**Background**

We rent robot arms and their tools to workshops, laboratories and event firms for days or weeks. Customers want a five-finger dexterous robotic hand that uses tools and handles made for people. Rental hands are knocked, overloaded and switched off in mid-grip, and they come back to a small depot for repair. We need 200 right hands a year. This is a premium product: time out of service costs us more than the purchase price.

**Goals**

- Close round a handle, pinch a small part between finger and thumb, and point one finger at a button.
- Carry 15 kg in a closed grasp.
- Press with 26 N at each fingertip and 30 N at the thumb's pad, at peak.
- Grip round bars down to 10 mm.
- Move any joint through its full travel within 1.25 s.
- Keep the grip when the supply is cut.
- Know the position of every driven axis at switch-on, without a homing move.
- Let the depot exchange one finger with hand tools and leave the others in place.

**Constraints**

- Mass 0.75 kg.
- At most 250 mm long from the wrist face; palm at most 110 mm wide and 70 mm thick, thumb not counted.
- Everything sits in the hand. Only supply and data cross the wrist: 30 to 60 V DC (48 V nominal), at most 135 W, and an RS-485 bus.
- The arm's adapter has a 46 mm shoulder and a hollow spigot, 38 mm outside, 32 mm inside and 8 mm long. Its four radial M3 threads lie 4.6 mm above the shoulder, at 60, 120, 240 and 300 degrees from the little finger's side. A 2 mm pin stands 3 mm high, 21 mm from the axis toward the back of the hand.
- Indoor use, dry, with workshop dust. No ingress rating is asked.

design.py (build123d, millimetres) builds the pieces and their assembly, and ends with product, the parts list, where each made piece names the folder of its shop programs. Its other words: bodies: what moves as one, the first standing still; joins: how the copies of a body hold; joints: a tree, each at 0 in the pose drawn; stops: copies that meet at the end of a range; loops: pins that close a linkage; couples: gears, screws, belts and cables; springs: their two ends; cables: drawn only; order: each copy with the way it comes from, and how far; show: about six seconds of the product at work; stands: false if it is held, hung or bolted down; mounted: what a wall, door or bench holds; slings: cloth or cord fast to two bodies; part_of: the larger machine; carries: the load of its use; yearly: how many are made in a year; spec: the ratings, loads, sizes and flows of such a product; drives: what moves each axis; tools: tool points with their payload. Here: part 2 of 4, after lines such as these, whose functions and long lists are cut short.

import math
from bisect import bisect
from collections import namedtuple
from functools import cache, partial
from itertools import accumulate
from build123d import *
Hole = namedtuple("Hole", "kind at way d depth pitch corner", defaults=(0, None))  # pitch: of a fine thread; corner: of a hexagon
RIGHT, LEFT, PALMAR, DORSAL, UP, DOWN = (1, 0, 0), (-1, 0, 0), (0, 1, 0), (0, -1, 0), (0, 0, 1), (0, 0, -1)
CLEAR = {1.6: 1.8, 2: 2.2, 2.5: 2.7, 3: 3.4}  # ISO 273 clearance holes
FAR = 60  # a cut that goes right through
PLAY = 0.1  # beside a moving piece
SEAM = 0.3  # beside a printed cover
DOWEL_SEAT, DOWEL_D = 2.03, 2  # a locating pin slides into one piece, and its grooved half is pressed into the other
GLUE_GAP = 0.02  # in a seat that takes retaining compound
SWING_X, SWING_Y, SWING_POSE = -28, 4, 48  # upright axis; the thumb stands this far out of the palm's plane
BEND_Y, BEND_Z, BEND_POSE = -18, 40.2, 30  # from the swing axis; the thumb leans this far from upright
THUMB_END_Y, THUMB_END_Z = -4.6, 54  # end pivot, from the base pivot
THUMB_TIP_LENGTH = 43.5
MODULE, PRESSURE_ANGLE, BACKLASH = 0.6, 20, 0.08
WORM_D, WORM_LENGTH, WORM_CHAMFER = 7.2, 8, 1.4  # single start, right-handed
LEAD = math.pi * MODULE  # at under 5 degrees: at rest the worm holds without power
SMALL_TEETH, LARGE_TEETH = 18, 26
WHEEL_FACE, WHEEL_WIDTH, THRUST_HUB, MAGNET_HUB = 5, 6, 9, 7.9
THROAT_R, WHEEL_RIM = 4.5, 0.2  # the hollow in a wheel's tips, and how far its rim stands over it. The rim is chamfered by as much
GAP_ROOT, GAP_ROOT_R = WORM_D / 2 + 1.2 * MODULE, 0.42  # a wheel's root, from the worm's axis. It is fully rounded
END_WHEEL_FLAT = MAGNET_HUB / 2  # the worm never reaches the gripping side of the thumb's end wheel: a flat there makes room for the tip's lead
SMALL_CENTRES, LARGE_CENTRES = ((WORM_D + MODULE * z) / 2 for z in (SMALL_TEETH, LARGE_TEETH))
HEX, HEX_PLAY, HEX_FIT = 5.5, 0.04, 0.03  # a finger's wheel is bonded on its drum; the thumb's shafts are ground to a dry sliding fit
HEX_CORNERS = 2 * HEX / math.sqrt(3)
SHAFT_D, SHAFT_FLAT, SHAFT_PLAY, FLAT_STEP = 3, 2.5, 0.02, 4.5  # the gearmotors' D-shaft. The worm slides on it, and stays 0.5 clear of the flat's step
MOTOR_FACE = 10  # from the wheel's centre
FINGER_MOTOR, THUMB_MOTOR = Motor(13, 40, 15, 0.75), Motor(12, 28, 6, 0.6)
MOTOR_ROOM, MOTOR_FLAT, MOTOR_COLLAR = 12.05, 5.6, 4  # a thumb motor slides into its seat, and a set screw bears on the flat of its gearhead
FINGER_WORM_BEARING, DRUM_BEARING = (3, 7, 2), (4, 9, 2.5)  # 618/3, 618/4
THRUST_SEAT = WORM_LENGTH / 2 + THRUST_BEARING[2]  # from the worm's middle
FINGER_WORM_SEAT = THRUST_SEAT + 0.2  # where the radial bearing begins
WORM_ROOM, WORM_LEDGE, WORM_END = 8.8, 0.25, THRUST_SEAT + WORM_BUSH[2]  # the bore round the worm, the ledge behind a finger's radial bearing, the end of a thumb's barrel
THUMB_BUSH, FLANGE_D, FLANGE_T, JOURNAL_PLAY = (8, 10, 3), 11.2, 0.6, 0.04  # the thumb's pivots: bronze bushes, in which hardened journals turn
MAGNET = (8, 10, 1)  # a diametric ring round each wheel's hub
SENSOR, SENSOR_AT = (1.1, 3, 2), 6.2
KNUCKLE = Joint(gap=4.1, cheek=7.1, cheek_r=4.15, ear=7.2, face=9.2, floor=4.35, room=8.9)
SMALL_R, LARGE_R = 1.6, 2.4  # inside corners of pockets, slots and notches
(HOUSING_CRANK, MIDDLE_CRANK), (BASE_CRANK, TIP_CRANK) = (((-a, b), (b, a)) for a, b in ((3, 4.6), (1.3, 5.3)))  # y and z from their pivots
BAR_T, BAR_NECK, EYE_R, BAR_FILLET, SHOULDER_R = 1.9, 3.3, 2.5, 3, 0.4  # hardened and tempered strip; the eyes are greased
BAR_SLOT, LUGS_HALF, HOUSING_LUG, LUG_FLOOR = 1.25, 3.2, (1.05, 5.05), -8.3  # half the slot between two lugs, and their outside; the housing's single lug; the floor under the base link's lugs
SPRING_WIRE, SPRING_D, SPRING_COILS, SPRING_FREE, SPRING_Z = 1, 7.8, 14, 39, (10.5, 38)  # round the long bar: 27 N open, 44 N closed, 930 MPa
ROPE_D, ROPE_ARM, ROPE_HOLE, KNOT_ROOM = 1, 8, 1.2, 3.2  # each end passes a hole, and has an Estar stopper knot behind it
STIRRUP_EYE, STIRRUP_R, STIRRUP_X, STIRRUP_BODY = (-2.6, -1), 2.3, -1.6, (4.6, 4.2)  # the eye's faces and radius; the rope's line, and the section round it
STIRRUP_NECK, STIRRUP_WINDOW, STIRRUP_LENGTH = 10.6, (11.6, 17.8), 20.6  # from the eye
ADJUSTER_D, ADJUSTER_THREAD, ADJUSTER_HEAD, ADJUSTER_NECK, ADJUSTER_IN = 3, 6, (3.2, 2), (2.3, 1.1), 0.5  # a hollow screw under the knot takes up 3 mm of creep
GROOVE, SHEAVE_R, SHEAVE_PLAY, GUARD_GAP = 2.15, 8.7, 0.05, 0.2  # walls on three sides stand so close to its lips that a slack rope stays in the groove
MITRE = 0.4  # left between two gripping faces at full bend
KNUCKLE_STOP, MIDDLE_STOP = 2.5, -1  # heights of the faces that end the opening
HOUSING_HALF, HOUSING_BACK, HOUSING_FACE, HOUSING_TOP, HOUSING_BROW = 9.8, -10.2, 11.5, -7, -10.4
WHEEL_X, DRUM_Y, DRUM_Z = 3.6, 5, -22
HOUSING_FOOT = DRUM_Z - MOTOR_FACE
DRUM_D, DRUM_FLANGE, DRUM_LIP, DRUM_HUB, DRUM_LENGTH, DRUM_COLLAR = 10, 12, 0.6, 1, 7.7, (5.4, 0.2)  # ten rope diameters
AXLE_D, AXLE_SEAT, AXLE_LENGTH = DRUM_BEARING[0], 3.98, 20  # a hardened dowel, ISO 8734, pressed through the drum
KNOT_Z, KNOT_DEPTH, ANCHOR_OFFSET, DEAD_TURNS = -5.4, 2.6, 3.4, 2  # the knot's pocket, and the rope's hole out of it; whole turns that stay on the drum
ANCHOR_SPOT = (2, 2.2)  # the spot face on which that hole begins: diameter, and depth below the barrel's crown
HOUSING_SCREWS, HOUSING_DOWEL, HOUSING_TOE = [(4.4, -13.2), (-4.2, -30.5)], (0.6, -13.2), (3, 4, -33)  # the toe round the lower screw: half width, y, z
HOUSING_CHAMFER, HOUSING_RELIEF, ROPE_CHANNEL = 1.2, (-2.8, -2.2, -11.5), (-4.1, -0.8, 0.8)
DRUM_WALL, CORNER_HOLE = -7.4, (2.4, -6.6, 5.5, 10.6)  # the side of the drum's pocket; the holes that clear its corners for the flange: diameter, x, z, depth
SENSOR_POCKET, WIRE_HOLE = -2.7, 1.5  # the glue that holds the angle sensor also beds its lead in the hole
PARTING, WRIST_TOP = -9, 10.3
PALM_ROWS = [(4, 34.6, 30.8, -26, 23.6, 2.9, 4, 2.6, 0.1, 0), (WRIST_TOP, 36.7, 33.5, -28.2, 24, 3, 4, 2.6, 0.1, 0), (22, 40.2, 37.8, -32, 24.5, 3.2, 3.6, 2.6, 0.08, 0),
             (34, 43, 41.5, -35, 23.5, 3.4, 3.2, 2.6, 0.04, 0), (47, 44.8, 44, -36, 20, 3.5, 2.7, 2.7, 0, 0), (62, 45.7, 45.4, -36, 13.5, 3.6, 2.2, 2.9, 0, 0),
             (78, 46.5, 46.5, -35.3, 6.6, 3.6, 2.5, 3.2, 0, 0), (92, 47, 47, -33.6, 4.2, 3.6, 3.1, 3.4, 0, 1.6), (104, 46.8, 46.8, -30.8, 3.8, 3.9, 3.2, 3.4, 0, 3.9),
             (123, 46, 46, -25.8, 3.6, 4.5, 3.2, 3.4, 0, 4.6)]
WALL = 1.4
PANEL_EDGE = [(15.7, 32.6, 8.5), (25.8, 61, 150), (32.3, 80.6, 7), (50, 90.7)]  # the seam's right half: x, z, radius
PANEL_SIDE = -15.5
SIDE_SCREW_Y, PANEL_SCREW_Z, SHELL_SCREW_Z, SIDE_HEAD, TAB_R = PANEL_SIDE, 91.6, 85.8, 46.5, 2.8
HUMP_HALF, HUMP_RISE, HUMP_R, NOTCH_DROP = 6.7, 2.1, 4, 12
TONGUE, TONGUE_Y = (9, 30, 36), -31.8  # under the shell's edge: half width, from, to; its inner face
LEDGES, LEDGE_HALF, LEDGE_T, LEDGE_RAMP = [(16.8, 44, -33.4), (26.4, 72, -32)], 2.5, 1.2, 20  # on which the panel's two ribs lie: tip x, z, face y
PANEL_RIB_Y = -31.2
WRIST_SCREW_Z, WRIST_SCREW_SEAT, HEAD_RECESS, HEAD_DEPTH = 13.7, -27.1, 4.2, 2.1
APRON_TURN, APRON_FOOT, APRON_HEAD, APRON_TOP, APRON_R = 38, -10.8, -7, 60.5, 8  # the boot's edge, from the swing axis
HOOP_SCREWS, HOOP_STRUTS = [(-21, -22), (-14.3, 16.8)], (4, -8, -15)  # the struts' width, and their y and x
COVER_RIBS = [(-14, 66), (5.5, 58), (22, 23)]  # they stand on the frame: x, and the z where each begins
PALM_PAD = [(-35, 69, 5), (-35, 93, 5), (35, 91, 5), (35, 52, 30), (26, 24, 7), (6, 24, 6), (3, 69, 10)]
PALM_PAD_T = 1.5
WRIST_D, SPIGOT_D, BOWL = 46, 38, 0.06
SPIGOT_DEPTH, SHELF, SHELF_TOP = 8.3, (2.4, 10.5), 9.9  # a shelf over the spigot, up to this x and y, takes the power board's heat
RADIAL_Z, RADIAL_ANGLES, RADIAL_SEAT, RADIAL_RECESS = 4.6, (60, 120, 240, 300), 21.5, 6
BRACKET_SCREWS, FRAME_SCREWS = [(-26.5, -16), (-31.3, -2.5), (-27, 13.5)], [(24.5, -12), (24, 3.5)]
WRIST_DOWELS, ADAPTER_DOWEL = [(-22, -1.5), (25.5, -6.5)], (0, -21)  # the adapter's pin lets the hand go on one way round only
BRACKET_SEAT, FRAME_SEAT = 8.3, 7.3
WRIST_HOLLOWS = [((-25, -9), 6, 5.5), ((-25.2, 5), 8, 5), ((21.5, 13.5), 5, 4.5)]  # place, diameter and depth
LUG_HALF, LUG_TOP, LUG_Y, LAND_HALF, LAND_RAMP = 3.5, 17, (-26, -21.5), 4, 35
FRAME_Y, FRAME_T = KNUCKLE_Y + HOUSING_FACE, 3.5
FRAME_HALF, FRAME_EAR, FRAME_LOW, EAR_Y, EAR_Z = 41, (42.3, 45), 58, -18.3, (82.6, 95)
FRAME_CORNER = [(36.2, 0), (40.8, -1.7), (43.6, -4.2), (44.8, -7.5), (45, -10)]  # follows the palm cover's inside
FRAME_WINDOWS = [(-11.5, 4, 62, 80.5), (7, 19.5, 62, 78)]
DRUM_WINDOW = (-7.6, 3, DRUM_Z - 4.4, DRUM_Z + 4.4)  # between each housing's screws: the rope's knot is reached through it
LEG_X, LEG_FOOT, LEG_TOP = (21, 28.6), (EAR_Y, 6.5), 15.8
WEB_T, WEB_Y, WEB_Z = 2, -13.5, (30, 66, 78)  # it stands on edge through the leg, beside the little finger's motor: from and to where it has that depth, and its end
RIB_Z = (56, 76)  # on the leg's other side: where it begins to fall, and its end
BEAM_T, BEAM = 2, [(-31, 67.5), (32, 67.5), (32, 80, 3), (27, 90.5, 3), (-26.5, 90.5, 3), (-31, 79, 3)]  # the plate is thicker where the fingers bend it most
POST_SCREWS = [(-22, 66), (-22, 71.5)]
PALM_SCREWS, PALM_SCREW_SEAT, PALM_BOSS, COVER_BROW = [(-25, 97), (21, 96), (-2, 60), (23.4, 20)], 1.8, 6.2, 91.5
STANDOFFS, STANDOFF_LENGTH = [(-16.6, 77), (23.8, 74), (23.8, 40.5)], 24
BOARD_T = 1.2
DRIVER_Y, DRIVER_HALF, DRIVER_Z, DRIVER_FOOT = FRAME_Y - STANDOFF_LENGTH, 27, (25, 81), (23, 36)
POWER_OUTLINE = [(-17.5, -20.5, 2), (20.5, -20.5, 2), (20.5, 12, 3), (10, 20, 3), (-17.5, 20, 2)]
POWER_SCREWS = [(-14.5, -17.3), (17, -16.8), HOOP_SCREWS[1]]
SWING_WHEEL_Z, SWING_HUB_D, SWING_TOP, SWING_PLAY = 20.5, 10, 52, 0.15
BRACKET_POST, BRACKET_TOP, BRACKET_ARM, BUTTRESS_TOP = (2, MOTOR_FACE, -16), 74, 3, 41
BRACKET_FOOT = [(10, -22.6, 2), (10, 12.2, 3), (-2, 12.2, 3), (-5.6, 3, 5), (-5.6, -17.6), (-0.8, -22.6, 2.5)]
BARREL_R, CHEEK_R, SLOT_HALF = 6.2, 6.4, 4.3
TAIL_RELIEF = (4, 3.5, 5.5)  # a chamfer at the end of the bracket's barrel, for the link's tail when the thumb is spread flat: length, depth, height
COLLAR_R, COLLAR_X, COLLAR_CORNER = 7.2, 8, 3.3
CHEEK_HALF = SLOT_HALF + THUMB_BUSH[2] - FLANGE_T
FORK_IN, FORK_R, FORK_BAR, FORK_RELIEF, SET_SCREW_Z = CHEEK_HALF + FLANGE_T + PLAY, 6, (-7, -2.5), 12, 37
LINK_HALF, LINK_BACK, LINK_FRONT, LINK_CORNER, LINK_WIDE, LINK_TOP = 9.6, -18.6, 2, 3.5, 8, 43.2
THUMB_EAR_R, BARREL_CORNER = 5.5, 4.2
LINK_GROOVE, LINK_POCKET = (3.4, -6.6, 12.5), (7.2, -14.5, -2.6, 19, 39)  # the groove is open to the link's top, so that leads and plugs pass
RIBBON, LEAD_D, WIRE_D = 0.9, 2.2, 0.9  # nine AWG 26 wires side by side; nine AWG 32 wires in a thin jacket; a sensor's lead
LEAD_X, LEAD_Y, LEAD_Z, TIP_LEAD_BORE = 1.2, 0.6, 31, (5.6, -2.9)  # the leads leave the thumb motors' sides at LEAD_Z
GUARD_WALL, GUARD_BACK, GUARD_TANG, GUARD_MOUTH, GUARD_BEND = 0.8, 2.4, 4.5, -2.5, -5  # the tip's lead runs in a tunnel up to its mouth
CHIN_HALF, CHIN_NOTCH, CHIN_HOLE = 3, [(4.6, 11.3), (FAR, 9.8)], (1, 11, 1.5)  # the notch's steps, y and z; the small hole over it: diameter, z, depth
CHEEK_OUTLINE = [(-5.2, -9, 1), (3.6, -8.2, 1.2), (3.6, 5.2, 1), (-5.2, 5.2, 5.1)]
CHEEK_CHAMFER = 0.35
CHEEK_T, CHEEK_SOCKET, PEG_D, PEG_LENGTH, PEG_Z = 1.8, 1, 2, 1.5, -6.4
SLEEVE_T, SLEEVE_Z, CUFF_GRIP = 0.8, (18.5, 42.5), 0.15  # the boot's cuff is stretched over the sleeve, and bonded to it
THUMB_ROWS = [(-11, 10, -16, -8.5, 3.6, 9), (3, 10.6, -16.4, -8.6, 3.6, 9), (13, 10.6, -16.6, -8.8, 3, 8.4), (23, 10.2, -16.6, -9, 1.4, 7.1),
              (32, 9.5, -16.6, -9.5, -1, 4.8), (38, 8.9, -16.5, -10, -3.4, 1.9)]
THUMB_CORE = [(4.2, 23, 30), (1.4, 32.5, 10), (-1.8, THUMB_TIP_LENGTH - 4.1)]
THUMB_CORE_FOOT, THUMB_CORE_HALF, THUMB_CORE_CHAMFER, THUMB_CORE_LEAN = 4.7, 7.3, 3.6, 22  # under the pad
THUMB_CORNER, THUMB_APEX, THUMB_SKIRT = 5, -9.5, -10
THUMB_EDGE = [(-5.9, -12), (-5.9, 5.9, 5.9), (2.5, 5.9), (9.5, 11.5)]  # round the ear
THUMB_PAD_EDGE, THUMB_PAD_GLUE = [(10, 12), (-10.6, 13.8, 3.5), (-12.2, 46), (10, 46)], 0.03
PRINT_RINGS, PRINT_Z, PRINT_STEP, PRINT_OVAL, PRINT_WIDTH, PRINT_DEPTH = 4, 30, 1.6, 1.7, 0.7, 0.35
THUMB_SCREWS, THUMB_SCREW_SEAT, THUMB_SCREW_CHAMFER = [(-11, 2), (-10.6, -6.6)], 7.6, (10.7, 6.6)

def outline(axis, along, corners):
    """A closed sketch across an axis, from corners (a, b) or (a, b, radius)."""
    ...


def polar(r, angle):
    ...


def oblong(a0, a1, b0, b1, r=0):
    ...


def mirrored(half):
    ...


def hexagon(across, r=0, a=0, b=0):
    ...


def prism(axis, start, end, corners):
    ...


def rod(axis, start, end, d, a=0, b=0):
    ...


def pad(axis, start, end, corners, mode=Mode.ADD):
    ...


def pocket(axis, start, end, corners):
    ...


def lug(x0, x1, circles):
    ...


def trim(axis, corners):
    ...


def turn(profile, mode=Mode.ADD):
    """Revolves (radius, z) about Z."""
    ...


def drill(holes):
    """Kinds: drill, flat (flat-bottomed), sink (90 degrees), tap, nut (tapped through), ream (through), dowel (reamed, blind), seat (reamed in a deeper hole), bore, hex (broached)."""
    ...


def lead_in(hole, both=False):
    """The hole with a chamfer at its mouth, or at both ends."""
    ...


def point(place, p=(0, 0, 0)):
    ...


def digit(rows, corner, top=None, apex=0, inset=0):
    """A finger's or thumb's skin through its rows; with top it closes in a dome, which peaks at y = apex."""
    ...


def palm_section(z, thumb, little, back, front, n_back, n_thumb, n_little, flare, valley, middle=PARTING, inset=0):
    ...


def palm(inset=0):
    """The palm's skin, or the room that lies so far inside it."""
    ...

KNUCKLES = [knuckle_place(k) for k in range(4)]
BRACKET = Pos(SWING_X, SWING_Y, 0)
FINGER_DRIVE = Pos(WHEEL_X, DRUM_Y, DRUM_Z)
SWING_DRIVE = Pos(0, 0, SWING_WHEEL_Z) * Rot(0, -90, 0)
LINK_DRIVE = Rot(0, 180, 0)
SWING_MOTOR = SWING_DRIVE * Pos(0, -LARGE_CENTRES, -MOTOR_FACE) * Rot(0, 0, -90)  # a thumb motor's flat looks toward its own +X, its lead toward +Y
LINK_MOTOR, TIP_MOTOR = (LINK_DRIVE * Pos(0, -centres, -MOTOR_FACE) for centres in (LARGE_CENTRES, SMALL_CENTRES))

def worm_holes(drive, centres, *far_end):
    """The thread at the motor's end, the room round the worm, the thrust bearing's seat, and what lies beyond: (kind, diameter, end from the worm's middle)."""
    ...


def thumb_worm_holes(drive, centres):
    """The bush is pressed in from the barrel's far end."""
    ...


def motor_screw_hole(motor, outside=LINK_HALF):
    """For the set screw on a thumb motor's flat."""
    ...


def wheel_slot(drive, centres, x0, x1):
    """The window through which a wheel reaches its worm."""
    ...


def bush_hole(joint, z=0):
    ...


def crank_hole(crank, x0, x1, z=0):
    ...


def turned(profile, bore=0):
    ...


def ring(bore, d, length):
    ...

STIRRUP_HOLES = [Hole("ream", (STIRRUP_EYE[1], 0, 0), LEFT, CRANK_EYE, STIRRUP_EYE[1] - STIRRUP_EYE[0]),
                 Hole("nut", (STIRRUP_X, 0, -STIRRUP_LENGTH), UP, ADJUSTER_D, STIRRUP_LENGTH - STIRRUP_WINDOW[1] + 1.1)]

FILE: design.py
def make_rope_stirrup(holes=STIRRUP_HOLES):
    """It hangs on the middle link's crank pin beside the long bar. The rope's knot lies in its window, on the adjuster's end."""
    wide, high = (size / 2 for size in STIRRUP_BODY)
    with BuildPart() as stirrup:
        lug(*STIRRUP_EYE, [(0, 0, STIRRUP_R), (-high, -STIRRUP_NECK, 0), (high, -STIRRUP_NECK, 0)])
        pad("X", STIRRUP_X - wide, STIRRUP_X + wide, oblong(-high, high, -STIRRUP_LENGTH, -STIRRUP_NECK))
        pocket("Y", -FAR, FAR, oblong(STIRRUP_X - KNOT_ROOM / 2, STIRRUP_X + KNOT_ROOM / 2, -STIRRUP_WINDOW[1], -STIRRUP_WINDOW[0], SMALL_R))
        drill(holes)
    return stirrup.part


def adjuster_profile():
    """(radius, z), z = 0 at the knot's seat."""
    r, neck, head, run = ADJUSTER_D / 2, ADJUSTER_NECK[0] / 2, ADJUSTER_HEAD[0], ADJUSTER_NECK[1] - ADJUSTER_THREAD
    return [(head, -ADJUSTER_THREAD - ADJUSTER_HEAD[1]), (head, -ADJUSTER_THREAD), (neck, -ADJUSTER_THREAD), (neck, run), (r, run), (r, -0.3), (r - 0.3, 0)]


def make_rope_adjuster():
    with BuildPart() as adjuster:
        add(turned(adjuster_profile(), ROPE_HOLE))
        trim("Z", hexagon(ADJUSTER_HEAD[0]))
        drill([Hole("sink", (0, 0, 0), DOWN, ROPE_HOLE + 2 * PLAY, 0.02)])
    return adjuster.part


def make_return_spring():
    return ring(SPRING_D - 2 * SPRING_WIRE, SPRING_D, SPRING_Z[1] - SPRING_Z[0])


# ---- Finger drive
DRUM_END = WHEEL_X + WHEEL_WIDTH / 2 + PLAY  # the far bearing's inner face
FINGER_SENSOR = Pos(WHEEL_X - WHEEL_FACE / 2 - 2 * PLAY - SENSOR[0] / 2, DRUM_Y, DRUM_Z - SENSOR_AT)
SENSOR_FLOOR = DRUM_Z - SENSOR_AT - SENSOR[2] / 2
HOUSING_HOLES = (bush_hole(KNUCKLE) + [crank_hole(HOUSING_CRANK, *HOUSING_LUG), Hole("drill", (*point(FINGER_SENSOR)[:2], HOUSING_FOOT), UP, WIRE_HOLE, SENSOR_FLOOR - HOUSING_FOOT)]
                 + worm_holes(FINGER_DRIVE, SMALL_CENTRES, ("seat", FINGER_WORM_BEARING[1] + GLUE_GAP, FINGER_WORM_SEAT + FINGER_WORM_BEARING[2]),
                              ("flat", FINGER_WORM_BEARING[1] - 2 * WORM_LEDGE, FINGER_WORM_SEAT + FINGER_WORM_BEARING[2] + 0.6))
                 + [*lead_in(Hole("bore", (-HOUSING_HALF, DRUM_Y, DRUM_Z), RIGHT, DRUM_BEARING[1] + GLUE_GAP, HOUSING_HALF + DRUM_END + DRUM_BEARING[2])),
                    Hole("drill", (DRUM_END, DRUM_Y, DRUM_Z), RIGHT, 7.4, HOUSING_HALF - DRUM_END),
                    *lead_in(Hole("dowel", (HOUSING_DOWEL[0], HOUSING_FACE, HOUSING_DOWEL[1]), DORSAL, DOWEL_D, 3.5))]
                 + [Hole("tap", (x, HOUSING_FACE, z), DORSAL, 2, 5.3) for x, z in HOUSING_SCREWS]
                 + [Hole("drill", (CORNER_HOLE[1], HOUSING_FACE, DRUM_Z + side * CORNER_HOLE[2]), DORSAL, CORNER_HOLE[0], CORNER_HOLE[3]) for side in (-1, 1)])


def make_drive_housing(holes=HOUSING_HOLES):
    r, back, half, room = KNUCKLE.cheek_r, -7.5, HOUSING_HALF, DRUM_FLANGE / 2 + GUARD_GAP
    brow = [(-HOUSING_BROW - MITRE, HOUSING_BROW), (-HOUSING_TOP - MITRE, HOUSING_TOP)]
    with BuildPart() as housing:
        pad("X", -half, half, [(HOUSING_BACK, HOUSING_FOOT), (HOUSING_FACE, HOUSING_FOOT), (HOUSING_FACE, HOUSING_BROW), *brow, (back, HOUSING_TOP), (back, -9.5),
                               (-8.9, DRUM_Z + THRUST_SEAT + 1), (HOUSING_BACK, DRUM_Z + 1)])
        edge = HOUSING_FACE - HOUSING_CHAMFER
        trim("Z", [(3 - half, edge + 3), (-half - 1, edge - 1), (-half - 1, -3), (-KNUCKLE.cheek, back - 0.5), (WHEEL_X - BARREL_R, HOUSING_BACK - 0.5), (half + 0.2, HOUSING_BACK - 0.5, BARREL_R + 0.4), (half + 0.2, edge - 0.2), (half - 3, edge + 3)])
        x, y, z = HOUSING_RELIEF
        pocket("Y", y, -FAR, [(-FAR, -FAR), (x, -FAR), (x, z, LARGE_R), (-FAR, z)])
        pad("Z", HOUSING_TOE[2], HOUSING_FOOT, oblong(HOUSING_SCREWS[1][0] - HOUSING_TOE[0], HOUSING_SCREWS[1][0] + HOUSING_TOE[0], HOUSING_TOE[1], HOUSING_FACE))
        pad("X", -KNUCKLE.cheek, KNUCKLE.cheek, [(r, 0), (r, -r - MITRE), brow[1], (back + 0.8, HOUSING_TOP), (back + 0.8, KNUCKLE_STOP), (0, KNUCKLE_STOP)])  # cheeks, with the stop
        add(rod("X", -KNUCKLE.cheek, KNUCKLE.cheek, 2 * r))
        lug(*HOUSING_LUG, [(0, 0, r - PLAY), (*HOUSING_CRANK, EYE_R), (back + 0.8, KNUCKLE_STOP, 0)])
        pocket("Y", -FAR, FAR, oblong(-KNUCKLE.gap, HOUSING_LUG[0], -SHEAVE_R - GUARD_GAP, FAR))  # for the sheave and the long bar
        wheel_slot(FINGER_DRIVE, SMALL_CENTRES, -WHEEL_FACE / 2 - MAGNET[2] - 0.2, WHEEL_WIDTH / 2 + 0.15)
        pocket("Y", DRUM_Y - SENSOR[1] / 2, FAR, oblong(SENSOR_POCKET, WHEEL_X, SENSOR_FLOOR, DRUM_Z, LARGE_R))
        pocket("Y", DRUM_Y - room, FAR, oblong(DRUM_WALL, WHEEL_X, DRUM_Z - room, DRUM_Z + room, LARGE_R))  # drum and wheel go in together; its walls keep slack turns between the flanges
        pocket("Y", ROPE_CHANNEL[2], FAR, oblong(*ROPE_CHANNEL[:2], DRUM_Z, -6, SMALL_R))
        drill(holes)
    return housing.part


def drum_profile():
    """(radius, z), z = 0 at the hub against which the wheel sits. That hub reaches into the magnet."""
    collar, flange, barrel, hub, hexed = (d / 2 for d in (DRUM_COLLAR[0], DRUM_FLANGE, DRUM_D, MAGNET_HUB, HEX_CORNERS))
    near, far, shoulder = DRUM_LIP - DRUM_LENGTH, -DRUM_HUB - DRUM_LIP, WHEEL_WIDTH + PLAY
    return [(collar, -DRUM_LENGTH - DRUM_COLLAR[1]), (collar, -DRUM_LENGTH), (flange, -DRUM_LENGTH), (flange, near), (barrel, near), (barrel, far), (flange, far),
            (flange, -DRUM_HUB), (hub, -DRUM_HUB), (hub, 0), (hexed, 0), (hexed, shoulder - hexed + collar), (collar, shoulder)]


DRUM_HOLES = [Hole("flat", (0, -DRUM_D / 2, KNOT_Z), PALMAR, KNOT_ROOM, KNOT_DEPTH),
              *(Hole("flat", (-DRUM_D / 2, -ANCHOR_OFFSET, KNOT_Z), RIGHT, d, depth) for d, depth in (ANCHOR_SPOT, (ROPE_HOLE, DRUM_D / 2 - 1)))]


def flats(start, end, play):
    add(prism("Z", start, end, oblong(-9, 9, -9, 9)) - prism("Z", start, end, hexagon(HEX - play)), mode=Mode.SUBTRACT)


def make_drum(holes=DRUM_HOLES):
    with BuildPart() as drum:
        add(turned(drum_profile(), AXLE_SEAT))
        flats(0, FAR, HEX_PLAY)
        drill(holes)  # the knot's pocket, and the spot-faced hole from which the rope runs onto the barrel
    return drum.part


def worm_profile():
    tip, half = WORM_D / 2 + MODULE, WORM_LENGTH / 2
    return [(tip - WORM_CHAMFER, -half), (tip, WORM_CHAMFER - half), (tip, half - WORM_CHAMFER), (tip - WORM_CHAMFER, half)]


def d_section(d, flat, count=12):
    """A D-shaped outline with its flat toward +Y."""
    start = math.asin((flat - d / 2) / (d / 2))
    return [(d / 2 * math.cos(t), d / 2 * math.sin(t)) for t in (math.pi - start + (math.pi + 2 * start) * k / count for k in range(count + 1))]


WORM_ROOT = WORM_D / 2 - 1.25 * MODULE
WORM_GROOVE = LEAD / 2 - 2.5 * MODULE * math.tan(math.radians(PRESSURE_ANGLE))  # at its root


def make_worm():
    out = WORM_D / 2 + MODULE + 0.2
    wide = WORM_GROOVE / 2 + (out - WORM_ROOT) * math.tan(math.radians(PRESSURE_ANGLE))
    section = outline("Y", 0, [(WORM_ROOT, -WORM_GROOVE / 2), (out, -wide), (out, wide), (WORM_ROOT, WORM_GROOVE / 2)])
    groove = Solid.sweep(section, Wire([Edge.make_helix(LEAD, LEAD, WORM_ROOT)]), is_frenet=True)
    with BuildPart() as worm:
        add(turned(worm_profile()))
        for k in range(-4, 3):
            add(Pos(0, 0, (k + 0.25) * LEAD) * groove, mode=Mode.SUBTRACT)
        add(rod("Z", -FAR, FAR, SHAFT_D) & prism("Z", -FAR, FAR, oblong(-5, 5, -5, SHAFT_FLAT - SHAFT_D / 2)), mode=Mode.SUBTRACT)
    return worm.part


def wheel_pitch(teeth):
    return MODULE * teeth / 2


def throat(teeth):
    """The radius of a wheel's rim, and half the width of the hollow in it."""
    return wheel_pitch(teeth) + MODULE + WHEEL_RIM, math.sqrt(THROAT_R ** 2 - (THROAT_R - WHEEL_RIM) ** 2)


def gap_section(teeth, z):
    """The gap that the worm, right-handed and thicker by the backlash, sweeps out of a wheel at z, with a round root under it. It looks toward +Y."""
    pitch, slope = wheel_pitch(teeth), math.tan(math.radians(PRESSURE_ANGLE))
    centres = pitch + WORM_D / 2
    root, swept, foot = (centres - math.sqrt(reach ** 2 - z ** 2) for reach in (GAP_ROOT, WORM_D / 2 + MODULE, GAP_ROOT - GAP_ROOT_R / 2))

    def skew(y):
        return LEAD * math.atan2(z, y) / (2 * math.pi)

    def flank(r, side):
        sunk = max(math.hypot(centres - r, z) - GAP_ROOT + GAP_ROOT_R, 0)
        angles = [side * skew(centres - r) / pitch + math.sqrt(GAP_ROOT_R ** 2 - sunk ** 2) / r]
        for a in (math.acos(swept / r) * k / 100 for k in range(-100, 101)):
            y = centres - r * math.cos(a)
            thread = side * ((LEAD / 2 + BACKLASH) / 2 - (math.hypot(y, z) - WORM_D / 2) * slope) + skew(y)
            angles.append(side * (a + (thread - r * math.sin(a)) / pitch))
        return Vector(-r * math.sin(side * max(angles)), r * math.cos(max(angles)), z)

    left, right = ([flank(foot + (throat(teeth)[0] + PLAY - foot) * (k / 6) ** 1.2, side) for k in range(7)] for side in (1, -1))
    bottom = Vector(0, root, z).rotate(Axis.Z, math.degrees(skew(centres - root) / pitch))
    return Wire([Edge.make_spline(left, parameters=list(range(7))), Edge.make_line(left[-1], right[-1]), Edge.make_spline(right[::-1], parameters=list(range(7))),
                 Edge.make_three_point_arc(right[0], bottom, left[0])])


@cache
def wheel(teeth):
    (rim, hollow), face, half = throat(teeth), WHEEL_FACE / 2, WHEEL_WIDTH / 2
    gap = Solid.make_loft([gap_section(teeth, (face + PLAY) * k / 3) for k in range(-3, 4)])
    with BuildPart() as gear:  # of hardened steel: bronze teeth of this size would not hold the grip
        turn([(0, -half), (THRUST_HUB / 2, -half), (THRUST_HUB / 2, -face), (rim - WHEEL_RIM, -face), (rim, WHEEL_RIM - face),
              (rim, face - WHEEL_RIM), (rim - WHEEL_RIM, face), (MAGNET_HUB / 2, face), (MAGNET_HUB / 2, half), (0, half)])
        Torus(rim - WHEEL_RIM + THROAT_R, THROAT_R, rotation=(0, 0, 90), mode=Mode.SUBTRACT)
        with PolarLocations(0, teeth):
            add(gap, mode=Mode.SUBTRACT)
        pocket("Z", -FAR, FAR, hexagon(HEX))
    return gear.part


def make_small_wheel():
    return wheel(SMALL_TEETH)


def make_large_wheel():
    return wheel(LARGE_TEETH)


def make_end_wheel():
    with BuildPart() as gear:
        add(wheel(SMALL_TEETH))
        pocket("Z", -FAR, FAR, oblong(-FAR, FAR, -FAR, -END_WHEEL_FLAT - PLAY / 2))
    return gear.part


# ---- Palm
def knuckle_line(drop=0):
    """(x, z) along the brows of the four drive housings, from the thumb's side to the other."""
    line = [point(place, (side * (HOUSING_HALF - 0.5), 0, HOUSING_BROW - drop))[::2] for place in KNUCKLES for side in (-1, 1)]
    return [(-FAR, line[0][1]), *line, (FAR, line[-1][1])]


def below_knuckles():
    return [*knuckle_line(), (FAR, WRIST_TOP), (-FAR, WRIST_TOP)]


def apron_notch(more=0):
    """The opening that the boot closes."""
    return BRACKET * Rot(0, 0, 90 - APRON_TURN) * prism("X", -FAR, FAR, [(APRON_FOOT - more, WRIST_TOP), (APRON_HEAD - more, APRON_TOP + more, APRON_R + more), (FAR, APRON_TOP + more),
                                                                          (FAR, 0), (APRON_FOOT - more, 0)])


@cache
def back_wall():
    """The back's skin in one, from which shell and panel are cut."""
    top, deep = LUG_Y[0], 12
    land = (prism("X", -FAR, FAR, [(top, 0), (top, LUG_TOP), (top - deep, LUG_TOP + 1.5 * deep), (top - deep, 0)])  # for the wrist screw
            & prism("Z", 0, FAR, mirrored([(LAND_HALF + deep / math.tan(math.radians(LAND_RAMP)), top - deep), (LAND_HALF, top)])))
    with BuildPart() as room:
        add(palm(WALL))
        for side in (-1, 1):  # lands for the frame's ears
            pocket("X", side * FRAME_EAR[1], side * FAR, oblong(-FAR, FAR, EAR_Z[0] - 1, EAR_Z[1] + 1))
        add(land, mode=Mode.SUBTRACT)
    with BuildPart() as wall:
        add(palm())
        pocket("Y", PARTING - SEAM, FAR, oblong(-FAR, FAR, -FAR, 3 * FAR))
        add(room.part, mode=Mode.SUBTRACT)
    return wall.part


def panel_outline(more=0):
    back = outline("Y", -FAR, mirrored([*PANEL_EDGE, (PANEL_EDGE[-1][0], 130)])).outer_wire()
    return Face(back.offset_2d(more) if more else back)


def panel_field(more=0):
    """What the panel covers: the field on the back, and down the sides to its screw tabs."""
    r, edge = TAB_R + more, PANEL_SIDE + more
    sides = [(-FAR, 0), (edge, 0), (edge, PANEL_SCREW_Z - r), (SIDE_SCREW_Y + r, PANEL_SCREW_Z - r, r - more - 0.1), (SIDE_SCREW_Y + r, PANEL_SCREW_Z + 0.5 * r, 2.5),
             (edge, PANEL_SCREW_Z + 2 * r, 2.5), (edge, 130), (-FAR, 130)]
    return Solid.extrude(panel_outline(more), (0, FAR, 0)) & prism("X", -FAR, FAR, sides)


def side_screw(z):
    return [hole for side in (-1, 1) for hole in (Hole("sink", (side * SIDE_HEAD, SIDE_SCREW_Y, z), (-side, 0, 0), 4.5, 1), Hole("drill", (side * SIDE_HEAD, SIDE_SCREW_Y, z), (-side, 0, 0), CLEAR[2], 1.6))]


BACK_SHELL_HOLES = side_screw(SHELL_SCREW_Z) + [Hole("flat", (0, WRIST_SCREW_SEAT - 3.5, WRIST_SCREW_Z), PALMAR, HEAD_RECESS, 3.5), Hole("drill", (0, WRIST_SCREW_SEAT, WRIST_SCREW_Z), PALMAR, CLEAR[2], 1.2)]
BACK_PANEL_HOLES = side_screw(PANEL_SCREW_Z)


def ledge(side, tip, z, face):
    """A tab of full thickness reaches under the panel's edge, from a land that runs out into the shell's wall."""
    back, deep = face + LEDGE_T, 4
    run = LEDGE_HALF + deep / math.tan(math.radians(LEDGE_RAMP))
    land = prism("X", side * tip, side * FAR, [(back, z - LEDGE_HALF), (back, z + LEDGE_HALF), (back - deep, z + run), (back - deep, z - run)]) & palm(WALL / 2)
    beside = (panel_outline(SEAM) - outline("Y", -FAR, oblong(side * tip, side * FAR, z - LEDGE_HALF, z + LEDGE_HALF))).face()
    roots = [corner for corner in beside.vertices() if math.isclose(abs(corner.Z - z), LEDGE_HALF) and side * corner.X > tip + PLAY]
    return land - Solid.extrude(beside.fillet_2d(SMALL_R, roots), (0, FAR, 0)) - Solid.extrude(panel_outline(SEAM), (0, FAR + face, 0))


def make_back_shell(holes=BACK_SHELL_HOLES):
    with BuildPart() as shell:
        add(back_wall())
        trim("Y", below_knuckles())
        add(panel_field(SEAM), mode=Mode.SUBTRACT)
        add([ledge(side, *sizes) for side in (-1, 1) for sizes in LEDGES])
        add(apron_notch(), mode=Mode.SUBTRACT)
        drill(holes)
    return shell.part


def hump_line():
    line = knuckle_line()
    corners = [(-FAR, line[0][1]), (-45, line[0][1], SMALL_R)]
    for k, place in enumerate(KNUCKLES):
        corners += [(*point(place, (side * HUMP_HALF, 0, HUMP_RISE))[::2], HUMP_R) for side in (-1, 1)]
        if k < 3:
            between = (place.position + KNUCKLES[k + 1].position) / 2
            corners.append((between.X, between.Z - NOTCH_DROP, SMALL_R))
    return [*corners, (45.5, line[-1][1], SMALL_R), (FAR, line[-1][1])]


def make_back_panel():
    half, low, high = TONGUE
    with BuildPart() as panel:
        add(back_wall())
        add(panel_field(), mode=Mode.INTERSECT)
        trim("Y", [*hump_line(), (FAR, 0), (-FAR, 0)])
        inner = palm(WALL + 2 * PLAY) & prism("Y", -FAR, TONGUE_Y, oblong(-half, half, low, high, 3))
        root = palm(WALL / 2) & prism("Y", -FAR, TONGUE_Y, oblong(-half, half, PANEL_EDGE[0][1] + 0.4, high + 0.5))
        add([inner, root])  # the tongue that hooks under the shell
        for tip, z, face in LEDGES:  # ribs, whose ends lie on the shell's ledges
            rib = prism("Z", z - LEDGE_HALF, z + LEDGE_HALF, mirrored([(FAR, -FAR), (FAR, face), (tip - 2 * SEAM, face), (tip - 2 * SEAM, PANEL_RIB_Y)]))
            add(rib & palm(WALL / 2) & panel_field(-SEAM))
        drill(BACK_PANEL_HOLES)
    return panel.part


FRAME_FACE = FRAME_Y + FRAME_T
BEAM_FACE = FRAME_FACE + BEAM_T
PALM_SEATS = [(x, FRAME_FACE + PALM_SCREW_SEAT, z) for x, z in PALM_SCREWS]
PALM_COVER_HOLES = [hole for at in PALM_SEATS for hole in (Hole("flat", (at[0], at[1] + 20, at[2]), DORSAL, HEAD_RECESS, 20), Hole("flat", at, DORSAL, CLEAR[2] + 0.2, 3))]


def make_palm_cover():
    with BuildPart() as room:
        add(palm(WALL))
        pocket("Y", FRAME_FACE, FAR, oblong(-FAR, FAR, COVER_BROW, 130))  # solid brow on the frame
        add([rod("Y", FRAME_FACE, FAR, PALM_BOSS, x, z) for x, z in PALM_SCREWS[2:]], mode=Mode.SUBTRACT)
        for x, z in COVER_RIBS:
            pocket("X", x - WALL / 2, x + WALL / 2, [(FRAME_FACE, z - 1), (FRAME_FACE, BEAM[0][1] - SEAM), (BEAM_FACE, BEAM[0][1] - SEAM), (BEAM_FACE, COVER_BROW + 1), (FAR, COVER_BROW + 1), (FAR, z - 1)])
    with BuildPart() as cover:
        add(palm())
        pad("Y", PARTING, FAR, below_knuckles(), Mode.INTERSECT)
        add(room.part, mode=Mode.SUBTRACT)
        add(apron_notch(), mode=Mode.SUBTRACT)
        drill(PALM_COVER_HOLES)
    return cover.part


def make_palm_pad():
    with BuildPart() as rubber:
        add(palm(-PALM_PAD_T))
        pad("Y", PARTING + 2, FAR, PALM_PAD, Mode.INTERSECT)
        add(palm(), mode=Mode.SUBTRACT)
    return rubber.part

WRIST_HOLES = ([hole for at, d, seat, head in [(at, 2.5, BRACKET_SEAT, 5) for at in BRACKET_SCREWS] + [(at, 3, FRAME_SEAT, 6) for at in FRAME_SCREWS]
                for hole in (Hole("flat", (*at, 0), UP, head, seat), Hole("drill", (*at, seat), UP, CLEAR[d], WRIST_TOP - seat))]
               + [hole for at in WRIST_DOWELS for hole in lead_in(Hole("dowel", (*at, WRIST_TOP), DOWN, DOWEL_D, 3.2))]
               + [Hole("flat", (*at, WRIST_TOP), DOWN, d, depth) for at, d, depth in WRIST_HOLLOWS]
               + lead_in(Hole("dowel", (*ADAPTER_DOWEL, 0), UP, DOWEL_SEAT, 3.2))
               + [Hole("tap", (*at, WRIST_TOP), DOWN, 2, 4.4) for at in POWER_SCREWS] + [Hole("tap", (*HOOP_SCREWS[0], WRIST_TOP), DOWN, 2, 3.6)]
               + [Hole("nut", (0, LUG_Y[0], WRIST_SCREW_Z), PALMAR, 2, LUG_Y[1] - LUG_Y[0])]
               + [hole for a in RADIAL_ANGLES for hole in (Hole("flat", (*polar(RADIAL_SEAT + 12, a), RADIAL_Z), (*polar(-1, a), 0), RADIAL_RECESS, 12),
                                                            Hole("drill", (*polar(RADIAL_SEAT, a), RADIAL_Z), (*polar(-1, a), 0), CLEAR[3], RADIAL_SEAT - SPIGOT_D / 2 + 0.2))]
               + lead_in(Hole("bore", (0, 0, 0), UP, SPIGOT_D, SPIGOT_DEPTH)))


def make_wrist_base(holes=WRIST_HOLES):
    r, top = WRIST_D / 2, (*PALM_ROWS[1], PARTING)
    foot = (0, r, r, -r, r, 2, 2, 2, 0, 0, 0)
    belly = [(a + b) / 2 + (b - a) * BOWL * bool(k) for k, (a, b) in enumerate(zip(foot, top))]
    with BuildSketch() as window:  # for the wrist socket, and for the pins under the board
        Circle(SPIGOT_D / 2 - SEAM)
        add(outline("Z", 0, oblong(-FAR, SHELF[0], -FAR, SHELF[1])), mode=Mode.SUBTRACT)
        fillet([corner for corner in window.vertices() if corner.X < SHELF[0] + PLAY], LARGE_R)
    with BuildPart() as base:
        add(Solid.make_loft([palm_section(*row) for row in (foot, belly, top)]))
        pad("Z", WRIST_TOP, LUG_TOP, oblong(-LUG_HALF, LUG_HALF, *LUG_Y))
        add(rod("Z", SHELF_TOP, WRIST_TOP, SPIGOT_D), mode=Mode.SUBTRACT)
        extrude(window.sketch, WRIST_TOP, dir=UP, mode=Mode.SUBTRACT)
        drill(holes)
    return base.part


def frame_face(z):
    return BEAM_FACE if BEAM[0][1] < z < COVER_BROW else FRAME_FACE


FRAME_HOUSING_SCREWS = [point(place, (x, 0, z))[::2] for place in KNUCKLES for x, z in HOUSING_SCREWS]
FRAME_DOWELS = [point(place, (HOUSING_DOWEL[0], 0, HOUSING_DOWEL[1]))[::2] for place in KNUCKLES]
FRAME_HOLES = ([hole for x, z in FRAME_HOUSING_SCREWS for hole in (Hole("flat", (x, BEAM_FACE, z), DORSAL, HEAD_RECESS, BEAM_T + HEAD_DEPTH), Hole("drill", (x, FRAME_FACE, z), DORSAL, CLEAR[2], FRAME_T))]
               + [hole for x, z in FRAME_DOWELS for hole in lead_in(Hole("ream", (x, FRAME_Y, z), PALMAR, DOWEL_SEAT, FRAME_T))]
               + [hole for x, z in POST_SCREWS for hole in (Hole("flat", (x, BEAM_FACE, z), DORSAL, 5, BEAM_T), Hole("drill", (x, FRAME_FACE, z), DORSAL, CLEAR[2.5], FRAME_T))]
               + [Hole("nut", (x, frame_face(z), z), DORSAL, 2, frame_face(z) - FRAME_Y) for x, z in PALM_SCREWS + STANDOFFS]
               + [Hole("nut", (side * FRAME_EAR[1], SIDE_SCREW_Y, z), (-side, 0, 0), 2, FRAME_EAR[1] - FRAME_EAR[0]) for side in (-1, 1) for z in (SHELL_SCREW_Z, PANEL_SCREW_Z)]
               + [Hole("nut", (*at, WRIST_TOP), UP, 3, LEG_TOP - WRIST_TOP) for at in FRAME_SCREWS] + lead_in(Hole("dowel", (*WRIST_DOWELS[1], WRIST_TOP), UP, DOWEL_SEAT, 3.2)))


def make_frame(holes=FRAME_HOLES):
    (x0, x1), (inner, outer), (back, front), beam = LEG_X, FRAME_EAR, LEG_FOOT, BEAM[0][1]
    with BuildPart() as frame:
        pad("Z", WRIST_TOP, 2 * FAR, mirrored([*FRAME_CORNER, (outer, EAR_Y), (inner, EAR_Y), (inner, FRAME_Y)]))
        pocket("X", -FAR, FAR, oblong(-FAR, FRAME_Y, EAR_Z[1], 3 * FAR))
        pad("Y", FRAME_FACE, BEAM_FACE, [BEAM[0], (x1 - WEB_T, beam, LARGE_R), (x1 - WEB_T, RIB_Z[0]), (x1, RIB_Z[0]), (x1, beam, LARGE_R), *BEAM[1:]])
        trim("Y", [*knuckle_line(0.1), (FAR, EAR_Z[0]), (FRAME_HALF, EAR_Z[0], 3), (x1, FRAME_LOW, 10), (x1, WRIST_TOP), (x0, WRIST_TOP), (x0, FRAME_LOW, 4),
                   (POST_SCREWS[0][0] - 4, FRAME_LOW, 3), (POST_SCREWS[0][0] - 4, 74, 4), (-FRAME_HALF, EAR_Z[0], 3), (-FAR, EAR_Z[0])])
        pad("X", x1 - WEB_T, x1, [(back, WRIST_TOP), (front, WRIST_TOP), (front, RIB_Z[0]), (BEAM_FACE, RIB_Z[1]), (FRAME_Y, WEB_Z[2]), (WEB_Y, WEB_Z[1]), (WEB_Y, WEB_Z[0]), (back, LEG_TOP + 4)])
        pad("Y", back, front, [(x0, WRIST_TOP), (x1, WRIST_TOP), (x1, LEG_TOP + LARGE_R), (x1 - WEB_T, LEG_TOP + LARGE_R), (x1 - WEB_T, LEG_TOP, LARGE_R), (x0, LEG_TOP)])  # the foot
        for window in FRAME_WINDOWS:
            pocket("Y", -FAR, FAR, oblong(*window, LARGE_R))
        add([place * prism("Y", HOUSING_FACE, FAR, oblong(*DRUM_WINDOW, LARGE_R)) for place in KNUCKLES], mode=Mode.SUBTRACT)
        drill(holes)
    return frame.part


DRIVER_OUTLINE = mirrored([(DRIVER_FOOT[0], DRIVER_Z[0], 1), (DRIVER_HALF, DRIVER_FOOT[1], 1), (DRIVER_HALF, DRIVER_Z[1], 2)])


def make_driver_board():
    with BuildPart() as board:
        pad("Z", 0, BOARD_T, DRIVER_OUTLINE)
        drill([Hole("flat", (*at, 0), UP, CLEAR[2], BOARD_T) for at in STANDOFFS])
    return board.part


def make_power_board():
    with BuildPart() as board:
        pad("Z", 0, BOARD_T, POWER_OUTLINE)
        drill([Hole("flat", (*at, 0), UP, CLEAR[2], BOARD_T) for at in POWER_SCREWS])
    return board.part


# ---- Thumb
SWING_FLOOR = SWING_WHEEL_Z - WHEEL_WIDTH / 2 - FLANGE_T  # the lower bush's flange lies on it
SWING_ROOF = SWING_TOP + FLANGE_T
FORK_FOOT, FORK_TOP, SWING_WINDOW = SWING_WHEEL_Z + WHEEL_WIDTH / 2, SWING_TOP - SWING_PLAY, SWING_WHEEL_Z + SLOT_HALF
BRACKET_HOLES = (thumb_worm_holes(SWING_DRIVE, LARGE_CENTRES) + motor_screw_hole(SWING_MOTOR)
                 + lead_in(Hole("bore", (MOTOR_FACE + MOTOR_COLLAR, -LARGE_CENTRES, SWING_WHEEL_Z), LEFT, MOTOR_ROOM, MOTOR_COLLAR))
                 + [Hole("bore", (0, 0, WRIST_TOP), UP, THUMB_BUSH[1], SWING_ROOF + BRACKET_ARM - WRIST_TOP),
                    *lead_in(Hole("dowel", (WRIST_DOWELS[0][0] - SWING_X, WRIST_DOWELS[0][1] - SWING_Y, WRIST_TOP), UP, DOWEL_SEAT, 3.2))]
                 + [Hole("tap", (x - SWING_X, y - SWING_Y, WRIST_TOP), UP, 2.5, 4.7) for x, y in BRACKET_SCREWS]
                 + [Hole("tap", (x - SWING_X, FRAME_Y - SWING_Y, z), DORSAL, 2.5, 5.3) for x, z in POST_SCREWS])


def make_thumb_bracket(holes=BRACKET_HOLES):
    (x0, x1, back), front, y = BRACKET_POST, FRAME_Y - SWING_Y, -LARGE_CENTRES
    top, face, (length, depth, height) = SWING_WHEEL_Z + BARREL_R, y + BARREL_R - 0.5, TAIL_RELIEF
    with BuildPart() as bracket:
        pad("Z", WRIST_TOP, SWING_FLOOR, BRACKET_FOOT)
        pad("X", -WORM_END, MOTOR_FACE, [(y - BARREL_R, SWING_WHEEL_Z - BARREL_R, 6), (y + BARREL_R - 0.5, SWING_WHEEL_Z - BARREL_R), (y + BARREL_R - 0.5, top, 3), (y - BARREL_R, top, 5)])
        pad("Z", WRIST_TOP, SWING_WHEEL_Z, oblong(BRACKET_FOOT[3][0], MOTOR_FACE, y - BARREL_R, y + BARREL_R - 0.5))
        pocket("Z", 0, FAR, [(-WORM_END - 1, y - 2.2), (-WORM_END - 1, y - BARREL_R - 1), (-WORM_END + 4, y - BARREL_R - 1)])  # clears the boot
        pocket("Y", -FAR, FAR, [(-WORM_END - 1, SWING_WHEEL_Z - 2.6), (-WORM_END + 3.9, SWING_WHEEL_Z - BARREL_R - 0.3), (-WORM_END - 1, SWING_WHEEL_Z - BARREL_R - 0.3)])
        pocket("X", -FAR, length - WORM_END, [(face, top - height), (face, top), (face - depth, top)])  # clears the link's tail
        add(prism("Z", SWING_FLOOR, SWING_WHEEL_Z, BRACKET_FOOT)
            & prism("X", -FAR, FAR, [(y - BARREL_R, SWING_WHEEL_Z), (y - BARREL_R, SWING_FLOOR, LARGE_R), (-FAR, SWING_FLOOR), (-FAR, 0), (y, 0), (y, SWING_WHEEL_Z)]))  # fillet behind the barrel
        pad("Z", SWING_WHEEL_Z, BRACKET_TOP, oblong(x0, x1, back, front))
        pad("X", x0, x1, [(back, SWING_FLOOR), (back, BUTTRESS_TOP), (BRACKET_FOOT[0][1], top), (BRACKET_FOOT[0][1], SWING_FLOOR)])  # takes the post's load round the hollow barrel
        pad("Z", SWING_ROOF, SWING_ROOF + BRACKET_ARM, [(x1, front), (CHEEK_R, CHEEK_R, CHEEK_R), (-CHEEK_R, CHEEK_R, CHEEK_R), (-CHEEK_R, -4, CHEEK_R), (x0, back + 4, LARGE_R), (x0, back), (x1, back)])
        pad("X", COLLAR_X, MOTOR_FACE + MOTOR_COLLAR, oblong(y - LINK_HALF, y + COLLAR_R, SWING_WHEEL_Z - COLLAR_R, SWING_WHEEL_Z + COLLAR_R, COLLAR_CORNER))  # the motor's collar
        pad("Y", y + BARREL_R - 0.5, y + COLLAR_R, [(0, WRIST_TOP), (MOTOR_FACE, WRIST_TOP), (MOTOR_FACE, SWING_WHEEL_Z), (COLLAR_X, SWING_WHEEL_Z), (COLLAR_X, SWING_FLOOR, LARGE_R), (0, SWING_FLOOR)])  # and its fillet
        wheel_slot(SWING_DRIVE, LARGE_CENTRES, SWING_FLOOR - SWING_WHEEL_Z, SLOT_HALF)
        drill(holes)
    return bracket.part


def ear_holes(y, z, corner):
    """The wheel shaft's hexagon through both ears, its corners along the link, and the holes for the cheeks' pegs."""
    peg = Vector(0, y, z) + PEG_Z * Vector(corner)
    return [Hole("hex", (LINK_HALF, y, z), LEFT, HEX, 2 * LINK_HALF, corner=corner), Hole("drill", (LINK_HALF, peg.Y, peg.Z), LEFT, PEG_D, 2 * LINK_HALF)]


FORK_HOLES = ear_holes(BEND_Y, BEND_Z, DORSAL) + [Hole("flat", (0, 0, FORK_TOP), DOWN, 6.5, FORK_RELIEF), Hole("hex", (0, 0, FORK_FOOT), UP, HEX, FORK_TOP - FORK_RELIEF - FORK_FOOT, corner=RIGHT),
                                                  Hole("nut", (0, FORK_BAR[0], SET_SCREW_Z), PALMAR, 2.5, -FORK_BAR[0] - HEX / 2 + 0.1)]


def make_thumb_fork(holes=FORK_HOLES):
    low, high = BEND_Z - FORK_R, BEND_Z + FORK_R
    with BuildPart() as fork:
        pad("X", -LINK_HALF, LINK_HALF, [(0, low), (0, high), (BEND_Y - FORK_R, high, FORK_R), (BEND_Y - FORK_R, low, FORK_R)])
        trim("Z", mirrored([(SWING_HUB_D / 2 - 1, 0), (LINK_HALF, FORK_BAR[1] - 2), (LINK_HALF, -FAR)]))
        pocket("Z", 0, FAR, oblong(-FORK_IN, FORK_IN, -FAR, FORK_BAR[0], LARGE_R))
        add([rod("Z", SWING_WINDOW, FORK_TOP, SWING_HUB_D), rod("Z", FORK_FOOT, SWING_WINDOW, MAGNET_HUB)])  # its foot reaches through the magnet to the wheel
        drill(holes)
    return fork.part


def cheek_top(y):
    """A gear block's cheeks rise toward the back at 30 degrees, from their round."""
    return (2 * CHEEK_R - y) * math.tan(math.radians(30))


def gear_block(centres, top):
    """A worm's barrel, and the two cheeks in which the link turns round its wheel."""
    back, front = -centres - BARREL_R + 0.2, BARREL_R - centres - 0.5
    pad("Z", -WORM_END, top, [(-CHEEK_HALF, front), (-CHEEK_HALF, back, BARREL_CORNER), (CHEEK_HALF, back, BARREL_CORNER), (CHEEK_HALF, front)])
    pad("X", -CHEEK_HALF, CHEEK_HALF, [(front, -CHEEK_R), (CHEEK_R, -CHEEK_R, CHEEK_R), (CHEEK_R, cheek_top(CHEEK_R), CHEEK_R),
                                       (2 * CHEEK_R - top * math.sqrt(3), top), (front - 2, top), (front - 2, -CHEEK_R)])
    return front


def bearing_hole():
    return lead_in(Hole("bore", (-CHEEK_HALF, 0, 0), RIGHT, THUMB_BUSH[1], 2 * CHEEK_HALF), True)


THUMB_LINK_HOLES = ([Hole("bore", (0, -LARGE_CENTRES, LINK_TOP), DOWN, MOTOR_ROOM, LINK_TOP - MOTOR_FACE)] + thumb_worm_holes(LINK_DRIVE, LARGE_CENTRES)
                    + motor_screw_hole(LINK_MOTOR) + bearing_hole() + ear_holes(THUMB_END_Y, THUMB_END_Z, UP))


def link_section(more=0):
    return oblong(-LINK_HALF - more, LINK_HALF + more, LINK_BACK - more, LINK_FRONT + more, LINK_CORNER + more)


def make_thumb_link(holes=THUMB_LINK_HOLES):
    y, z, r = THUMB_END_Y, THUMB_END_Z, THUMB_EAR_R
    with BuildPart() as link:
        pad("Z", LINK_WIDE, z + r, link_section())
        trim("X", [(-FAR, 0), (LINK_FRONT + 1, 0), (LINK_FRONT + 1, z - 7), (y + r, z - 2.5, 4), (y + r, z + r, r), (y - r, z + r, r), (y - r, LINK_TOP), (-FAR, LINK_TOP)])
        pocket("Y", -FAR, FAR, oblong(-FORK_IN, FORK_IN, LINK_TOP, 2 * FAR))
        front = gear_block(LARGE_CENTRES, MOTOR_FACE)
        pad("X", -CHEEK_HALF, CHEEK_HALF, [(front, 0), (LINK_FRONT, 0), (LINK_FRONT, LINK_WIDE), (front, LINK_WIDE)])  # the cheeks blend into the link
        pocket("X", -FAR, FAR, [(-LARGE_CENTRES - 4.9, -WORM_END - 0.1), (-LARGE_CENTRES - BARREL_R, -2), (-FAR, -WORM_END - 0.1)])  # the tail clears the swing wheel
        pocket("Y", front, FAR, oblong(-SLOT_HALF, SLOT_HALF, -FAR, MOTOR_FACE - 0.6, LARGE_R))
        wheel_slot(LINK_DRIVE, LARGE_CENTRES, -SLOT_HALF, SLOT_HALF)
        half, floor, z0 = LINK_GROOVE
        pocket("Y", floor, FAR, oblong(-half, half, z0, FAR, LARGE_R))  # the leads' way, under the sleeve
        pocket("Y", floor + 2.6, FAR, oblong(-half, half, 0, z0 + 2 * LARGE_R))
        for side in (-1, 1):
            pocket("X", side * LINK_POCKET[0], side * FAR, oblong(*LINK_POCKET[1:], LARGE_R))
        drill(holes)
    return link.part


def make_thumb_sleeve():
    with BuildPart() as sleeve:
        pad("Z", *SLEEVE_Z, link_section(SLEEVE_T))
        pocket("Z", 0, FAR, link_section())
    return sleeve.part


THUMB_BLOCK_HOLES = (thumb_worm_holes(LINK_DRIVE, SMALL_CENTRES) + bearing_hole()
                     + [Hole("nut", (side * CHEEK_HALF, y, z), (-side, 0, 0), 2, CHEEK_HALF - 2.6) for side in (-1, 1) for y, z in THUMB_SCREWS])


def make_thumb_block(holes=THUMB_BLOCK_HOLES):
    with BuildPart() as block:
        front = gear_block(SMALL_CENTRES, MOTOR_FACE - 1)
        pad("Z", 0, MOTOR_FACE, [(-CHEEK_HALF, front), (-CHEEK_HALF, 0.2 - SMALL_CENTRES - BARREL_R, BARREL_CORNER), (CHEEK_HALF, 0.2 - SMALL_CENTRES - BARREL_R, BARREL_CORNER), (CHEEK_HALF, front)])
        pocket("Y", front, FAR, oblong(-SLOT_HALF, SLOT_HALF, -FAR, FAR))
        wheel_slot(LINK_DRIVE, SMALL_CENTRES, -SLOT_HALF, SLOT_HALF)
        drill(holes)
    return block.part


@cache
def thumb_skin(inset=0):
    return digit(THUMB_ROWS, THUMB_CORNER, THUMB_TIP_LENGTH, THUMB_APEX, inset)


def thumb_pad_room(more=0):
    """What the pad fills: a seat on each flank, and all that lies in front of the metal core round the motor."""
    half, edge = THUMB_CORE_HALF + more, THUMB_CORE_CHAMFER
    chin, heel, crown, brow = THUMB_PAD_EDGE
    foot = (THUMB_CORE_FOOT, chin[1] + (heel[1] - chin[1]) * (THUMB_CORE_FOOT - chin[0]) / (heel[0] - chin[0]), LARGE_R)
    top = (heel[0] + (crown[0] - heel[0]) * (THUMB_CORE[-1][1] - heel[1]) / (crown[1] - heel[1]), THUMB_CORE[-1][1], LARGE_R)
    field, front = (prism("X", -FAR, FAR, [(y + more, z + more, *r) for y, z, *r in corners]) for corners in (THUMB_PAD_EDGE, [chin, foot, *THUMB_CORE, top, crown, brow]))
    core = prism("Z", 0, FAR, oblong(-half, half, -FAR, FAR)) - front
    corners = [Pos(side * half, *THUMB_CORE[1][:2]) * Rot(THUMB_CORE_LEAN, 0, 0) * prism("Z", -FAR, FAR, [(0, -edge), (side * 3, -edge - 3), (side * 3, 9), (-side * (edge + 9), 9)]) for side in (-1, 1)]
    return field - (core - corners)


THUMB_SHELL_HOLES = ([Hole("drill", (0, TIP_LEAD_BORE[1], MOTOR_FACE), UP, TIP_LEAD_BORE[0], LEAD_Z - MOTOR_FACE + 1.2), Hole("bore", (0, -SMALL_CENTRES, MOTOR_FACE), UP, MOTOR_ROOM, THUMB_MOTOR.length + 0.4)]
                     + motor_screw_hole(TIP_MOTOR, THUMB_SCREW_CHAMFER[0]) + [Hole("drill", (0, THUMB_ROWS[1][-1], CHIN_HOLE[1]), DORSAL, CHIN_HOLE[0], CHIN_HOLE[2])]
                     + [hole for side in (-1, 1) for y, z in THUMB_SCREWS for hole in (Hole("flat", (side * (THUMB_SCREW_SEAT + 4), y, z), (-side, 0, 0), HEAD_RECESS, 4),
                                                                                     Hole("drill", (side * THUMB_SCREW_SEAT, y, z), (-side, 0, 0), CLEAR[2], 3.6),
                                                                                     Hole("sink", (side * THUMB_SCREW_CHAMFER[0], y, z), (-side, 0, 0), THUMB_SCREW_CHAMFER[1], 0.5))])


def make_thumb_shell(holes=THUMB_SHELL_HOLES):
    half, back = CHEEK_HALF + PLAY / 2, -SMALL_CENTRES - BARREL_R - PLAY / 2
    with BuildPart() as shell:
        add(thumb_skin())
        pocket("Z", THUMB_SKIRT, -FAR, oblong(-FAR, FAR, -FAR, FAR))
        pocket("X", -FAR, FAR, [*THUMB_EDGE, (FAR, THUMB_EDGE[-1][1]), (FAR, THUMB_EDGE[0][1])])
        pocket("Z", -FAR, MOTOR_FACE + PLAY, [(-half, 5, LARGE_R), (-half, back, BARREL_CORNER), (half, back, BARREL_CORNER), (half, 5, LARGE_R)])  # room for the gear block
        pocket("Z", -FAR, MOTOR_FACE + 3.5, oblong(-CHIN_HALF, CHIN_HALF, -6, 3, LARGE_R))  # the lead's bend
        for y, z in CHIN_NOTCH:
            pocket("Z", -FAR, z, oblong(-CHIN_HALF, CHIN_HALF, -6, y, LARGE_R))
        add(thumb_pad_room(), mode=Mode.SUBTRACT)
        drill(holes)
    return shell.part


def make_thumb_pad():
    with BuildPart() as grooves:
        with BuildSketch(Plane.XZ.offset(-FAR)):
            with Locations((0, PRINT_Z)):
                for k in range(PRINT_RINGS, 0, -1):
                    r = k * PRINT_STEP
                    Ellipse(r, r * PRINT_OVAL)
                    Ellipse(r - PRINT_WIDTH, r * PRINT_OVAL - PRINT_WIDTH, mode=Mode.SUBTRACT)
        extrude(amount=FAR + 6)
        add(thumb_skin(PRINT_DEPTH), mode=Mode.SUBTRACT)
    with BuildPart() as rubber:
        add(thumb_skin())
        add(thumb_pad_room(THUMB_PAD_GLUE), mode=Mode.INTERSECT)
        add(grooves.part, mode=Mode.SUBTRACT)
    return rubber.part


def cheek_holes(side):
    return [Hole("drill", (side * CHEEK_T, 0, 0), (-side, 0, 0), CLEAR[2.5], CHEEK_T)]


def cheek(side):
    """A steel cap on the wheel shaft's hexagon, pegged to the fork's ear; x = 0 lies on the ear."""
    with BuildPart() as cap:
        pad("X", 0, side * CHEEK_T, CHEEK_OUTLINE)
        chamfer(cap.faces().sort_by(Axis.X)[-1 if side > 0 else 0].edges(), CHEEK_CHAMFER)
        add(rod("X", 0, -side * PEG_LENGTH, PEG_D - 0.03, 0, PEG_Z))
        pocket("X", 0, side * CHEEK_SOCKET, [(y, z, r) for z, y, r in hexagon(HEX, 0.8)])
        drill(cheek_holes(side))
    return cap.part


def make_near_cheek():
    return cheek(1)


def make_far_cheek():
    return cheek(-1)


GUARD_FLOOR = END_WHEEL_FLAT + 2 * PLAY + GUARD_WALL
GUARD_WAY = LEAD_D + 0.4
